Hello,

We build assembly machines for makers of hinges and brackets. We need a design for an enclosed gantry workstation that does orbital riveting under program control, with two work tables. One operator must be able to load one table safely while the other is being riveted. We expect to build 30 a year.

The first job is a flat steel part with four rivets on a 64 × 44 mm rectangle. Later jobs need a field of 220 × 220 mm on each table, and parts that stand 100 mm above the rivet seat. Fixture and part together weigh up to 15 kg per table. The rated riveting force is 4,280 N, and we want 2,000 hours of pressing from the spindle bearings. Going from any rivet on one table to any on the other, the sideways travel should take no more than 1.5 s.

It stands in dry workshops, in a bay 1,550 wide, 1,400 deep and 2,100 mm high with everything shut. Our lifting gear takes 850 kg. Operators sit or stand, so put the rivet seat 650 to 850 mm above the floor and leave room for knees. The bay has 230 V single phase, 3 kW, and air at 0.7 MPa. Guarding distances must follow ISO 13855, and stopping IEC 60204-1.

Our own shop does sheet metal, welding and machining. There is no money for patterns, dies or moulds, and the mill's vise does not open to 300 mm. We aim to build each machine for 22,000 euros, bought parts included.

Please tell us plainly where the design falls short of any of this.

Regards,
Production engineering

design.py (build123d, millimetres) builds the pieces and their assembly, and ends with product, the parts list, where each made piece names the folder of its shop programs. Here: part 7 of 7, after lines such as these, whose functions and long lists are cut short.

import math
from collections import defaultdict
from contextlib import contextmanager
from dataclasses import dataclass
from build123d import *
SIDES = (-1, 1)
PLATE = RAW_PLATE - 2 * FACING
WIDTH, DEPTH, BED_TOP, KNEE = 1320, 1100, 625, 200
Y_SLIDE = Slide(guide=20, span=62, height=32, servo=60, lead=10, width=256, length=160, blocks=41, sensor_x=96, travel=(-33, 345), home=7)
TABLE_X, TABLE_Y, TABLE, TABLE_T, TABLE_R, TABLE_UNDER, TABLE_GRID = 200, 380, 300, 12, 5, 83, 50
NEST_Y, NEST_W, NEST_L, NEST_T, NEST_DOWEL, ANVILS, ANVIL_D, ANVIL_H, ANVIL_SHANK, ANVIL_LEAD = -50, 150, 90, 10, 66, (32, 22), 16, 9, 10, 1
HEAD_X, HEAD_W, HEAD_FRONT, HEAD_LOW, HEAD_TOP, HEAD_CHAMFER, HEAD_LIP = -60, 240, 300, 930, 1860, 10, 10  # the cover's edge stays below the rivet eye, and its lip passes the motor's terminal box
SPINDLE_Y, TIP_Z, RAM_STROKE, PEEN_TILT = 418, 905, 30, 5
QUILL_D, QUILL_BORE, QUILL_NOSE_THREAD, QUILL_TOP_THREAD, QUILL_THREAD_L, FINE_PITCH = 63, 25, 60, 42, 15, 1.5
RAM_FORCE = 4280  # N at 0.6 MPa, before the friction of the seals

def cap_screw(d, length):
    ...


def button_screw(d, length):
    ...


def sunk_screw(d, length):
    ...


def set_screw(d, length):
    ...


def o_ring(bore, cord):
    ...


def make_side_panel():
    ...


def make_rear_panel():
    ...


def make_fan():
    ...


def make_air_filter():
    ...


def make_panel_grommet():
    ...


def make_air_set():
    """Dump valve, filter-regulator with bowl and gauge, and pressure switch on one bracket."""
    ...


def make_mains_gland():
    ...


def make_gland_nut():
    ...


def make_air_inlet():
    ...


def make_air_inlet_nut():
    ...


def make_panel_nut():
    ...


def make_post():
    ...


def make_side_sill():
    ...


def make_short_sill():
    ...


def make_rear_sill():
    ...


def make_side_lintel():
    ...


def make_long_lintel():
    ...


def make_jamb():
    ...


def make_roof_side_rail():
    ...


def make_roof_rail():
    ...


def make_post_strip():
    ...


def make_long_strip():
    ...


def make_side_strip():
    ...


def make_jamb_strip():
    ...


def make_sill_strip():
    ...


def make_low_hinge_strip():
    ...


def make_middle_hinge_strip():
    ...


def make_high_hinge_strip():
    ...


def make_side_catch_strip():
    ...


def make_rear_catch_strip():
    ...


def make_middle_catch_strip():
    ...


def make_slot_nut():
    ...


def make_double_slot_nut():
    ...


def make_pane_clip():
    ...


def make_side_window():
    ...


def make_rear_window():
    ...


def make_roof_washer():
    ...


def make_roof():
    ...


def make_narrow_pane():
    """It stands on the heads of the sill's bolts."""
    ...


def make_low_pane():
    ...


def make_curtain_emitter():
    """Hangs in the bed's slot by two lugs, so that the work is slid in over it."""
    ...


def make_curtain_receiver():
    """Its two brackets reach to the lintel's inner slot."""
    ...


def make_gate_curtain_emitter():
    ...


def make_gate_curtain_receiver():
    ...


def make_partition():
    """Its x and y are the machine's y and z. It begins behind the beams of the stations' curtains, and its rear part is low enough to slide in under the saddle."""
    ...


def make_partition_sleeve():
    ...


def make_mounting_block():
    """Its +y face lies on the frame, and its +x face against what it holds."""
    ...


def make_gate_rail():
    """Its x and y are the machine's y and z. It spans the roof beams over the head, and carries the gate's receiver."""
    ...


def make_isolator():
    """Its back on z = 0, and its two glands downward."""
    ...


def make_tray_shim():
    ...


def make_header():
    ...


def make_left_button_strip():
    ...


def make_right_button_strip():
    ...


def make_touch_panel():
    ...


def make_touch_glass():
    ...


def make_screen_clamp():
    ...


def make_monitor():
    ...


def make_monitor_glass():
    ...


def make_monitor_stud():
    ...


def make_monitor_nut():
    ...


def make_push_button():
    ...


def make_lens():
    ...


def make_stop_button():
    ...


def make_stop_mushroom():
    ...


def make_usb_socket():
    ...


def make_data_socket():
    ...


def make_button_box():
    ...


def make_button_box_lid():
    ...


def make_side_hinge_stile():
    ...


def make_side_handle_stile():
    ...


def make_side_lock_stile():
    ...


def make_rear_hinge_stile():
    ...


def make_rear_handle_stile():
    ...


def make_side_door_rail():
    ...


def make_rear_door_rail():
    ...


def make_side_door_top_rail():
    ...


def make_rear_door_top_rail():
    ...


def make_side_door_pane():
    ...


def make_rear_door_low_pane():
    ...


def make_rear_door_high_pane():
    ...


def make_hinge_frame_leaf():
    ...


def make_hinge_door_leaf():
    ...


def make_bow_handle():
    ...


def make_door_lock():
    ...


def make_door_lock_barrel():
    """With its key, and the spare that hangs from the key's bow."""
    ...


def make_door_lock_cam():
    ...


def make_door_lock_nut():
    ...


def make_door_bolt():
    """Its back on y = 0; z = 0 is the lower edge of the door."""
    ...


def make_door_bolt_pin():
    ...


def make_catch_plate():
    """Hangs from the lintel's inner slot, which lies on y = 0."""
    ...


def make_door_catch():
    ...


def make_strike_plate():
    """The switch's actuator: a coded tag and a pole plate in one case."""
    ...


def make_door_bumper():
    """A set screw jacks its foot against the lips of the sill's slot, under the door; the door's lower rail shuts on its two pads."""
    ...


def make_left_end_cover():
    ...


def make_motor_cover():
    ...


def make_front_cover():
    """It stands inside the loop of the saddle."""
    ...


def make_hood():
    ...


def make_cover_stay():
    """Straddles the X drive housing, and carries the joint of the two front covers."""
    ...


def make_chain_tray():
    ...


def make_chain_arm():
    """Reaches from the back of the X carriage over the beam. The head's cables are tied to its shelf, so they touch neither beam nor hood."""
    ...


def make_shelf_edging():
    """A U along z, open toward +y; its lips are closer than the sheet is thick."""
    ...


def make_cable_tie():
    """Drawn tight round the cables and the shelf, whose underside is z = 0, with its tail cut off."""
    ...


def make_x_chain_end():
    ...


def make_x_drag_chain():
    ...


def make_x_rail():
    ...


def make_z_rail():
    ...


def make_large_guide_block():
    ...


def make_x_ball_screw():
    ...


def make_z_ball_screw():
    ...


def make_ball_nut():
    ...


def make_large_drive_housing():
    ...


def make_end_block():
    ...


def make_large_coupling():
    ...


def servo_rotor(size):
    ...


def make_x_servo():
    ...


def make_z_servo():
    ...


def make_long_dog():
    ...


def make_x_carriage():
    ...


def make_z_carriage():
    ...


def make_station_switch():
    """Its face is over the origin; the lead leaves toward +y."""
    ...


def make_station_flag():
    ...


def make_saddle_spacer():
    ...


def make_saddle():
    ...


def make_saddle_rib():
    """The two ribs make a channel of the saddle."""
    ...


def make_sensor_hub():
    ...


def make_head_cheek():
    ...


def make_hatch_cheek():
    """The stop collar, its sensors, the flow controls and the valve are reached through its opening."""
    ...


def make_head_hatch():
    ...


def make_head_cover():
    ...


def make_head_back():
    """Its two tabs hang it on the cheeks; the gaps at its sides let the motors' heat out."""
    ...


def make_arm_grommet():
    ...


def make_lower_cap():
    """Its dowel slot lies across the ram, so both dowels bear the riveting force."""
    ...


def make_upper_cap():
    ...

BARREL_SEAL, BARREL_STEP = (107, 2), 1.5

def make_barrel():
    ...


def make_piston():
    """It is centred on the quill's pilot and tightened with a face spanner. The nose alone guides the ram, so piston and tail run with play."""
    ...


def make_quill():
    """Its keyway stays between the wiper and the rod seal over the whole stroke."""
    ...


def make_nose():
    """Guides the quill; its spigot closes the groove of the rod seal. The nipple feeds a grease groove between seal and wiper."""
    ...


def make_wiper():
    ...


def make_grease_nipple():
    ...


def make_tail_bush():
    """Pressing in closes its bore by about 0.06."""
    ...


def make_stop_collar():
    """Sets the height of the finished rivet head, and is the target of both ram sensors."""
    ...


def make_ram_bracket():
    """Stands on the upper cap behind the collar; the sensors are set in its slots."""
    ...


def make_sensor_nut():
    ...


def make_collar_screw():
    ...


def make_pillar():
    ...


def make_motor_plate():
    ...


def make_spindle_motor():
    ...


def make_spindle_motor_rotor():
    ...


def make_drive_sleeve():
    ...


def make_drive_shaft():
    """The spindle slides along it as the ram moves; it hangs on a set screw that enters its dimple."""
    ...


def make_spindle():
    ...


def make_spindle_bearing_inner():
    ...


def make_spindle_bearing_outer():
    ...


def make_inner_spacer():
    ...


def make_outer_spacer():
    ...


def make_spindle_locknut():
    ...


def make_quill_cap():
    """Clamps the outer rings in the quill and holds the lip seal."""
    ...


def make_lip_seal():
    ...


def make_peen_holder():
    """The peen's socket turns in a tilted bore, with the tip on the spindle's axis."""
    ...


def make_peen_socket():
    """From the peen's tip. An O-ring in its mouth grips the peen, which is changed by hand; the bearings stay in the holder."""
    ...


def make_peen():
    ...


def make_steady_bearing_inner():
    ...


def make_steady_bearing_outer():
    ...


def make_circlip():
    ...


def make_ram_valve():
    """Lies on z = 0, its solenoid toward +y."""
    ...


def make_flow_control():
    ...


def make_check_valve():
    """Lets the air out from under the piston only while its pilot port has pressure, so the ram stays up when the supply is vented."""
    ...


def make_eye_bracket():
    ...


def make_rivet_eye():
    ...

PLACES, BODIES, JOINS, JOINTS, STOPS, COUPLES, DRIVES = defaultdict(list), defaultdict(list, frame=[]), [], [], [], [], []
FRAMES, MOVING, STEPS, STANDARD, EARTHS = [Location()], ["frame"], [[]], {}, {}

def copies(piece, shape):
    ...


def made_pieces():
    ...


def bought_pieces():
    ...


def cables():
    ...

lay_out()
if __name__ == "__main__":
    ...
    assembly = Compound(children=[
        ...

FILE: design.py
        *copies("Cap screw M8x20", cap_screw(8, 20)),  # Cap screw M8x20

        *copies("X rail", make_x_rail()),  # X rail
        *copies("Large guide block", make_large_guide_block()),  # Large guide block
        *copies("X ball screw", make_x_ball_screw()),  # X ball screw
        *copies("X ball nut", make_ball_nut()),  # X ball nut
        *copies("X carriage", make_x_carriage()),  # X carriage
        *copies("Long dog", make_long_dog()),  # Long dog
        *copies("Large drive housing", make_large_drive_housing()),  # Large drive housing
        *copies("End block", make_end_block()),  # End block
        *copies("Cap screw M6x30", cap_screw(6, 30)),  # Cap screw M6x30
        *copies("Large coupling", make_large_coupling()),  # Large coupling
        *copies("X servo", make_x_servo()),  # X servo
        *copies("X rotor", servo_rotor(80)),  # X rotor
        *copies("Chain tray", make_chain_tray()),  # Chain tray
        *copies("X drag chain", make_x_drag_chain()),  # X drag chain
        *copies("X chain end", make_x_chain_end()),  # X chain end
        *copies("Chain arm", make_chain_arm()),  # Chain arm
        *copies("Shelf edging", make_shelf_edging()),  # Shelf edging
        *copies("Cap screw M5x12", cap_screw(5, 12)),  # Cap screw M5x12
        *copies("Cable tie", make_cable_tie()),  # Cable tie
        *copies("Cover stay", make_cover_stay()),  # Cover stay
        *copies("Left end cover", make_left_end_cover()),  # Left end cover
        *copies("Button screw M4x6", button_screw(4, 6)),  # Button screw M4x6
        *copies("Motor cover", make_motor_cover()),  # Motor cover
        *copies("Front cover", make_front_cover()),  # Front cover
        *copies("Hood", make_hood()),  # Hood
        *copies("Saddle spacer", make_saddle_spacer()),  # Saddle spacer
        *copies("Saddle", make_saddle()),  # Saddle
        *copies("Cap screw M8x110", cap_screw(8, 110)),  # Cap screw M8x110
        *copies("Z rail", make_z_rail()),  # Z rail
        *copies("Z ball screw", make_z_ball_screw()),  # Z ball screw
        *copies("Z ball nut", make_ball_nut()),  # Z ball nut
        *copies("Z carriage", make_z_carriage()),  # Z carriage
        *copies("Cap screw M5x35", cap_screw(5, 35)),  # Cap screw M5x35
        *copies("Z servo", make_z_servo()),  # Z servo
        *copies("Z rotor", servo_rotor(80)),  # Z rotor
        *copies("Saddle rib", make_saddle_rib()),  # Saddle rib
        *copies("Cap screw M6x70", cap_screw(6, 70)),  # Cap screw M6x70
        *copies("Sensor hub", make_sensor_hub()),  # Sensor hub
        *copies("Cap screw M4x16", cap_screw(4, 16)),  # Cap screw M4x16
        *copies("Lower cap", make_lower_cap()),  # Lower cap
        *copies("Rod seal", o_ring(QUILL_D, 3)),  # Rod seal
        *copies("Nose", make_nose()),  # Nose
        *copies("Wiper", make_wiper()),  # Wiper
        *copies("Grease nipple", make_grease_nipple()),  # Grease nipple
        *copies("Spindle", make_spindle()),  # Spindle
        *copies("Spindle bearing inner", make_spindle_bearing_inner()),  # Spindle bearing inner
        *copies("Spindle bearing outer", make_spindle_bearing_outer()),  # Spindle bearing outer
        *copies("Inner spacer", make_inner_spacer()),  # Inner spacer
        *copies("Outer spacer", make_outer_spacer()),  # Outer spacer
        *copies("Spindle locknut", make_spindle_locknut()),  # Spindle locknut
        *copies("Quill", make_quill()),  # Quill
        *copies("Quill cap", make_quill_cap()),  # Quill cap
        *copies("Lip seal", make_lip_seal()),  # Lip seal
        *copies("Set screw M6x12", set_screw(6, 12)),  # Set screw M6x12
        *copies("Piston", make_piston()),  # Piston
        *copies("Piston seal", o_ring(94, 3)),  # Piston seal
        *copies("Barrel", make_barrel()),  # Barrel
        *copies("Barrel seal", o_ring(*BARREL_SEAL)),  # Barrel seal
        *copies("Upper cap", make_upper_cap()),  # Upper cap
        *copies("Tail seal", o_ring(30, 3)),  # Tail seal
        *copies("Tail bush", make_tail_bush()),  # Tail bush
        *copies("Stop collar", make_stop_collar()),  # Stop collar
        *copies("Collar screw", make_collar_screw()),  # Collar screw
        *copies("Ram bracket", make_ram_bracket()),  # Ram bracket
        *copies("Sensor nut", make_sensor_nut()),  # Sensor nut
        *copies("Cap screw M4x10", cap_screw(4, 10)),  # Cap screw M4x10
        *copies("Pillar", make_pillar()),  # Pillar
        *copies("Spindle motor", make_spindle_motor()),  # Spindle motor
        *copies("Spindle motor rotor", make_spindle_motor_rotor()),  # Spindle motor rotor
        *copies("Motor plate", make_motor_plate()),  # Motor plate
        *copies("Drive sleeve", make_drive_sleeve()),  # Drive sleeve
        *copies("Drive shaft", make_drive_shaft()),  # Drive shaft
        *copies("Set screw M5x8", set_screw(5, 8)),  # Set screw M5x8
        *copies("Cap screw M8x140", cap_screw(8, 140)),  # Cap screw M8x140
        *copies("Peen holder", make_peen_holder()),  # Peen holder
        *copies("Peen socket", make_peen_socket()),  # Peen socket
        *copies("Peen ring", o_ring(11.5, 2)),  # Peen ring
        *copies("Peen bearing inner", make_spindle_bearing_inner()),  # Peen bearing inner
        *copies("Peen bearing outer", make_spindle_bearing_outer()),  # Peen bearing outer
        *copies("Steady bearing inner", make_steady_bearing_inner()),  # Steady bearing inner
        *copies("Steady bearing outer", make_steady_bearing_outer()),  # Steady bearing outer
        *copies("Circlip", make_circlip()),  # Circlip
        *copies("Peen", make_peen()),  # Peen
        *copies("Cap screw M10x45", cap_screw(10, 45)),  # Cap screw M10x45
        *copies("Check valve", make_check_valve()),  # Check valve
        *copies("Flow control", make_flow_control()),  # Flow control
        *copies("Ram valve", make_ram_valve()),  # Ram valve
        *copies("Cap screw M4x30", cap_screw(4, 30)),  # Cap screw M4x30
        *copies("Eye bracket", make_eye_bracket()),  # Eye bracket
        *copies("Rivet eye", make_rivet_eye()),  # Rivet eye
        *copies("Head back", make_head_back()),  # Head back
        *copies("Arm grommet", make_arm_grommet()),  # Arm grommet
        *copies("Head cover", make_head_cover()),  # Head cover
        *copies("Head cheek", make_head_cheek()),  # Head cheek
        *copies("Hatch cheek", make_hatch_cheek()),  # Hatch cheek
        *copies("Head hatch", make_head_hatch()),  # Head hatch
        *copies("Side sill", make_side_sill()),  # Side sill
        *copies("Side strip", make_side_strip()),  # Side strip
        *copies("Button screw M8x20", button_screw(8, 20)),  # Button screw M8x20
        *copies("Short sill", make_short_sill()),  # Short sill
        *copies("Slot nut", make_slot_nut()),  # Slot nut
        *copies("Sill strip", make_sill_strip()),  # Sill strip
        *copies("Cap screw M6x50", cap_screw(6, 50)),  # Cap screw M6x50
        *copies("Post", make_post()),  # Post
        *copies("Double slot nut", make_double_slot_nut()),  # Double slot nut
        *copies("Long lintel", make_long_lintel()),  # Long lintel
        *copies("Long strip", make_long_strip()),  # Long strip
        *copies("Jamb", make_jamb()),  # Jamb
        *copies("Jamb strip", make_jamb_strip()),  # Jamb strip
        *copies("Rear catch strip", make_rear_catch_strip()),  # Rear catch strip
        *copies("Middle catch strip", make_middle_catch_strip()),  # Middle catch strip
        *copies("Rear sill", make_rear_sill()),  # Rear sill
        *copies("Pane clip", make_pane_clip()),  # Pane clip
        *copies("Door bumper", make_door_bumper()),  # Door bumper
        *copies("Set screw M5x16", set_screw(5, 16)),  # Set screw M5x16
        *copies("Narrow pane", make_narrow_pane()),  # Narrow pane
        *copies("Side lintel", make_side_lintel()),  # Side lintel
        *copies("Side catch strip", make_side_catch_strip()),  # Side catch strip
        *copies("Roof rail", make_roof_rail()),  # Roof rail
        *copies("Roof side rail", make_roof_side_rail()),  # Roof side rail
        *copies("Post strip", make_post_strip()),  # Post strip
        *copies("Low hinge strip", make_low_hinge_strip()),  # Low hinge strip
        *copies("High hinge strip", make_high_hinge_strip()),  # High hinge strip
        *copies("Middle hinge strip", make_middle_hinge_strip()),  # Middle hinge strip
        *copies("Header", make_header()),  # Header
        *copies("Monitor stud", make_monitor_stud()),  # Monitor stud
        *copies("Monitor", make_monitor()),  # Monitor
        *copies("Monitor glass", make_monitor_glass()),  # Monitor glass
        *copies("Monitor nut", make_monitor_nut()),  # Monitor nut
        *copies("Touch panel", make_touch_panel()),  # Touch panel
        *copies("Touch glass", make_touch_glass()),  # Touch glass
        *copies("Screen clamp", make_screen_clamp()),  # Screen clamp
        *copies("Tray shim", make_tray_shim()),  # Tray shim
        *copies("Left button strip", make_left_button_strip()),  # Left button strip
        *copies("Push button", make_push_button()),  # Push button
        *copies("Steel lens", make_lens()),  # Steel lens
        *copies("Panel nut", make_panel_nut()),  # Panel nut
        *copies("Red lens", make_lens()),  # Red lens
        *copies("Green lens", make_lens()),  # Green lens
        *copies("Button box", make_button_box()),  # Button box
        *copies("Cap screw M4x12", cap_screw(4, 12)),  # Cap screw M4x12
        *copies("Button box lid", make_button_box_lid()),  # Button box lid
        *copies("Right button strip", make_right_button_strip()),  # Right button strip
        *copies("Amber lens", make_lens()),  # Amber lens
        *copies("Stop button", make_stop_button()),  # Stop button
        *copies("Stop mushroom", make_stop_mushroom()),  # Stop mushroom
        *copies("USB socket", make_usb_socket()),  # USB socket
        *copies("Data socket", make_data_socket()),  # Data socket
        *copies("Button screw M3x8", button_screw(3, 8)),  # Button screw M3x8
        *copies("Curtain emitter", make_curtain_emitter()),  # Curtain emitter
        *copies("Curtain receiver", make_curtain_receiver()),  # Curtain receiver
        *copies("Gate curtain emitter", make_gate_curtain_emitter()),  # Gate curtain emitter
        *copies("Gate curtain receiver", make_gate_curtain_receiver()),  # Gate curtain receiver
        *copies("Gate rail", make_gate_rail()),  # Gate rail
        *copies("Partition", make_partition()),  # Partition
        *copies("Partition sleeve", make_partition_sleeve()),  # Partition sleeve
        *copies("Mounting block", make_mounting_block()),  # Mounting block
        *copies("Button screw M5x20", button_screw(5, 20)),  # Button screw M5x20
        *copies("Station switch", make_station_switch()),  # Station switch
        *copies("Station flag", make_station_flag()),  # Station flag
        *copies("Sunk screw M4x10", sunk_screw(4, 10)),  # Sunk screw M4x10
        *copies("Catch plate", make_catch_plate()),  # Catch plate
        *copies("Door catch", make_door_catch()),  # Door catch
        *copies("Button screw M5x12", button_screw(5, 12)),  # Button screw M5x12
        *copies("Side hinge stile", make_side_hinge_stile()),  # Side hinge stile
        *copies("Side door rail", make_side_door_rail()),  # Side door rail
        *copies("Side door top rail", make_side_door_top_rail()),  # Side door top rail
        *copies("Strike plate", make_strike_plate()),  # Strike plate
        *copies("Sunk screw M3x12", sunk_screw(3, 12)),  # Sunk screw M3x12
        *copies("Cap screw M6x35", cap_screw(6, 35)),  # Cap screw M6x35
        *copies("Side door pane", make_side_door_pane()),  # Side door pane
        *copies("Side lock stile", make_side_lock_stile()),  # Side lock stile
        *copies("Bow handle", make_bow_handle()),  # Bow handle
        *copies("Button screw M5x40", button_screw(5, 40)),  # Button screw M5x40
        *copies("Door lock", make_door_lock()),  # Door lock
        *copies("Door lock barrel", make_door_lock_barrel()),  # Door lock barrel
        *copies("Door lock nut", make_door_lock_nut()),  # Door lock nut
        *copies("Door lock cam", make_door_lock_cam()),  # Door lock cam
        *copies("Hinge door leaf", make_hinge_door_leaf()),  # Hinge door leaf
        *copies("Hinge frame leaf", make_hinge_frame_leaf()),  # Hinge frame leaf
        *copies("Side handle stile", make_side_handle_stile()),  # Side handle stile
        *copies("Door bolt", make_door_bolt()),  # Door bolt
        *copies("Door bolt pin", make_door_bolt_pin()),  # Door bolt pin
        *copies("Rear hinge stile", make_rear_hinge_stile()),  # Rear hinge stile
        *copies("Rear door rail", make_rear_door_rail()),  # Rear door rail
        *copies("Rear door top rail", make_rear_door_top_rail()),  # Rear door top rail
        *copies("Rear door low pane", make_rear_door_low_pane()),  # Rear door low pane
        *copies("Rear door high pane", make_rear_door_high_pane()),  # Rear door high pane
        *copies("Rear handle stile", make_rear_handle_stile()),  # Rear handle stile
        *copies("Side window", make_side_window()),  # Side window
        *copies("Button screw M5x16", button_screw(5, 16)),  # Button screw M5x16
        *copies("Rear window", make_rear_window()),  # Rear window
        *copies("Low pane", make_low_pane()),  # Low pane
        *copies("Isolator", make_isolator()),  # Isolator
        *copies("Roof", make_roof()),  # Roof
        *copies("Roof washer", make_roof_washer()),  # Roof washer
        *copies("Side panel", make_side_panel()),  # Side panel
        *copies("Fan", make_fan()),  # Fan
        *copies("Button screw M4x35", button_screw(4, 35)),  # Button screw M4x35
        *copies("Button screw M5x8", button_screw(5, 8)),  # Button screw M5x8
        *copies("Air filter", make_air_filter()),  # Air filter
        *copies("Button screw M4x20", button_screw(4, 20)),  # Button screw M4x20
        *copies("Rear panel", make_rear_panel()),  # Rear panel
        *copies("Mains gland", make_mains_gland()),  # Mains gland
        *copies("Gland nut", make_gland_nut()),  # Gland nut
        *copies("Air inlet", make_air_inlet()),  # Air inlet
        *copies("Air inlet nut", make_air_inlet_nut()),  # Air inlet nut
        *copies("Panel grommet", make_panel_grommet()),  # Panel grommet
        *copies("Air set", make_air_set()),  # Air set
    ])
    nest_top = BED_TOP + PLATE + TABLE_UNDER + TABLE_T + NEST_T
    rivet_x, rivet_y, down = [s * TABLE_X - HEAD_X + ANVILS[0] for s in SIDES], SPINDLE_Y - TABLE_Y - NEST_Y + ANVILS[1], nest_top + ANVIL_H + 3 + RAM_STROKE - TIP_Z
    product = {
        "name": "Twin-table CNC orbital riveting workstation",
        "yearly": 30,
        "pieces": made_pieces() | bought_pieces(),
        "bodies": {name: names if name != "frame" else [] for name, names in BODIES.items()},
        "joins": JOINS, "joints": JOINTS, "stops": STOPS, "couples": COUPLES, "drives": DRIVES,
        "tools": [{"on": "Peen-1", "at": [HEAD_X, SPINDLE_Y, TIP_Z], "payload_kg": 0.5}] + [{"on": f"Table-{k}", "at": [s * TABLE_X, TABLE_Y, nest_top], "payload_kg": 15} for k, s in enumerate(SIDES, 1)],
        # Supply rails
        #   230 V, 16 A, in 2.5 mm2: mains cord, lockable isolator, gland, breaker C16, filter, both contactors, drive fuses. Each drive has its own fuse and 1.5 mm2; so much goes from the filter to the 24 V supply.
        #   24 V, 10 A: the 240 W supply, through three fuses of 4 A: controller, computer and screens 2.7 A; relays, light curtains, door and station switches, coils and fans 2 A; interface board 1 A.
        #   Earth: the cord's core goes to the earth terminals, and from there a lead each to the frame, the bridge, the three panels and both cabinet doors.
        #   Air, 0.6 MPa: hose, then filter-regulator, dump valve and pressure switch outside the cabinet; bulkhead, one unbroken 6 mm tube through the X chain to the ram valve, flow controls, cylinder.
        #     The check valve on the lower port opens by a pilot tube from the ram valve's supply, and keeps the ram up when that is vented.
        # Motors, brake and encoders
        #   Y servos, 2.8 A and 8.4 A peak: 400 W drives; 4 x 0.75 mm2 and an encoder cable each, through the bed behind the slides.
        #   X servo, 5.5 A and 16.5 A peak: first 750 W drive; 4 x 1.5 mm2 and an encoder cable, up the duct.
        #   Z servo, as X: second 750 W drive; 4 x 1.5 mm2 with two brake cores, and an encoder cable, by the duct, the X chain and the loop.
        #   Z brake, 24 V 0.4 A: the interface board's brake output, with a suppressor diode so that it closes fast. It is set while the ram presses.
        #   Spindle motor, 1.9 A: inverter; 4 x 1 mm2 with two cores for the thermal switch, by the same way.
        # Sensors, buttons and fans
        #   Home and limit sensors of Y and X, and the part sensors in the Y chains: the board's eleven sockets, and on to the controller.
        #   Z sensors, rivet eye, the two ram sensors (up, collar landed) and the ram valve: the hub on the saddle, and one 10-core cable to the board.
        #     No axis moves until the ram is up, and a rivet counts only when the collar has landed. The pressure switch goes to the controller too.
        #   Touch panel and strip buttons: the controller, through the knee rail. Monitor, USB and data sockets: the computer, which has Ethernet to the controller. Both fans: the second fuse.
        #   Each start box: one contact starts its own table at the controller, and one resets its own station at the curtain relay.
        # Safety circuit, two channels throughout, stop category 1 of IEC 60204-1: each relay calls the controller's quick stop at once, and its delayed contacts open when the servos have braked
        #   Stop button and the six coded door switches: the safety relay, which drops the curtain relay at once and both contactors after its delay. It watches the contactors, and is reset only by the steel button under the stop button.
        #   The two stations' light curtains, the gate's curtain and the two station switches: the curtain relay, on a pair of inputs each. It stops three groups apart, each by a quick stop and a safe torque off of its own.
        #     A table runs while its own curtain is clear; when the other station is open, the gate must be clear too. A station is open from the breaking of its curtain until its start box resets it.
        #     The head (X, Z, spindle, the monitored dump valve and, through the board's enable terminal, the ram valve and the Z brake) runs while no station is open,
        #     or while one is open, the saddle's flag covers the other's switch and the gate is clear. So one table is loaded while the other is riveted, and the saddle stops if it leaves for the open side.
        #     While one is open, the curtain relay also has the X drive hold the saddle to a safely limited 200 mm/s; the request runs in the drive's torque-off lead.
        #   The controller takes the saddle through the gate only with the ram up and Z at or above its home sensor.
        "cables": cables(),
        "order": STEPS[0],
        "show": [{"move": {"left table": rivet_y, "saddle": rivet_x[0]}, "seconds": 0.8},
                 {"move": {"head": down, "spindle": 720}, "seconds": 0.7},
                 {"move": {"ram": -RAM_STROKE, "spindle": 1800, "right table": Y_SLIDE.travel[1]}, "seconds": 0.9},
                 {"move": {"ram": 0, "head": 0, "spindle": 2160}, "seconds": 0.6},
                 {"move": {"left table": Y_SLIDE.travel[0], "right table": rivet_y, "saddle": rivet_x[1]}, "seconds": 1},
                 {"move": {"head": down, "ram": -RAM_STROKE, "spindle": 3600}, "seconds": 1.1},
                 {"move": {"head": 0, "ram": 0, "spindle": 3960}, "seconds": 0.6},
                 {"move": {"left table": 0, "right table": 0, "saddle": 0}, "seconds": 0.6}],
        "carries": [{"on": [f"Table-{k}"], "newtons": 150} for k in (1, 2)],
        "spec": {"grams": 665000, "size": [1400, 1230, 1900], "volts": 230, "watts": 3000,
                 "loads": [{"on": "Anvil-1", "newtons": RAM_FORCE, "way": [0, 0, -1]}, {"on": "Peen-1", "newtons": RAM_FORCE, "way": [0, 0, 1]}]},
    }
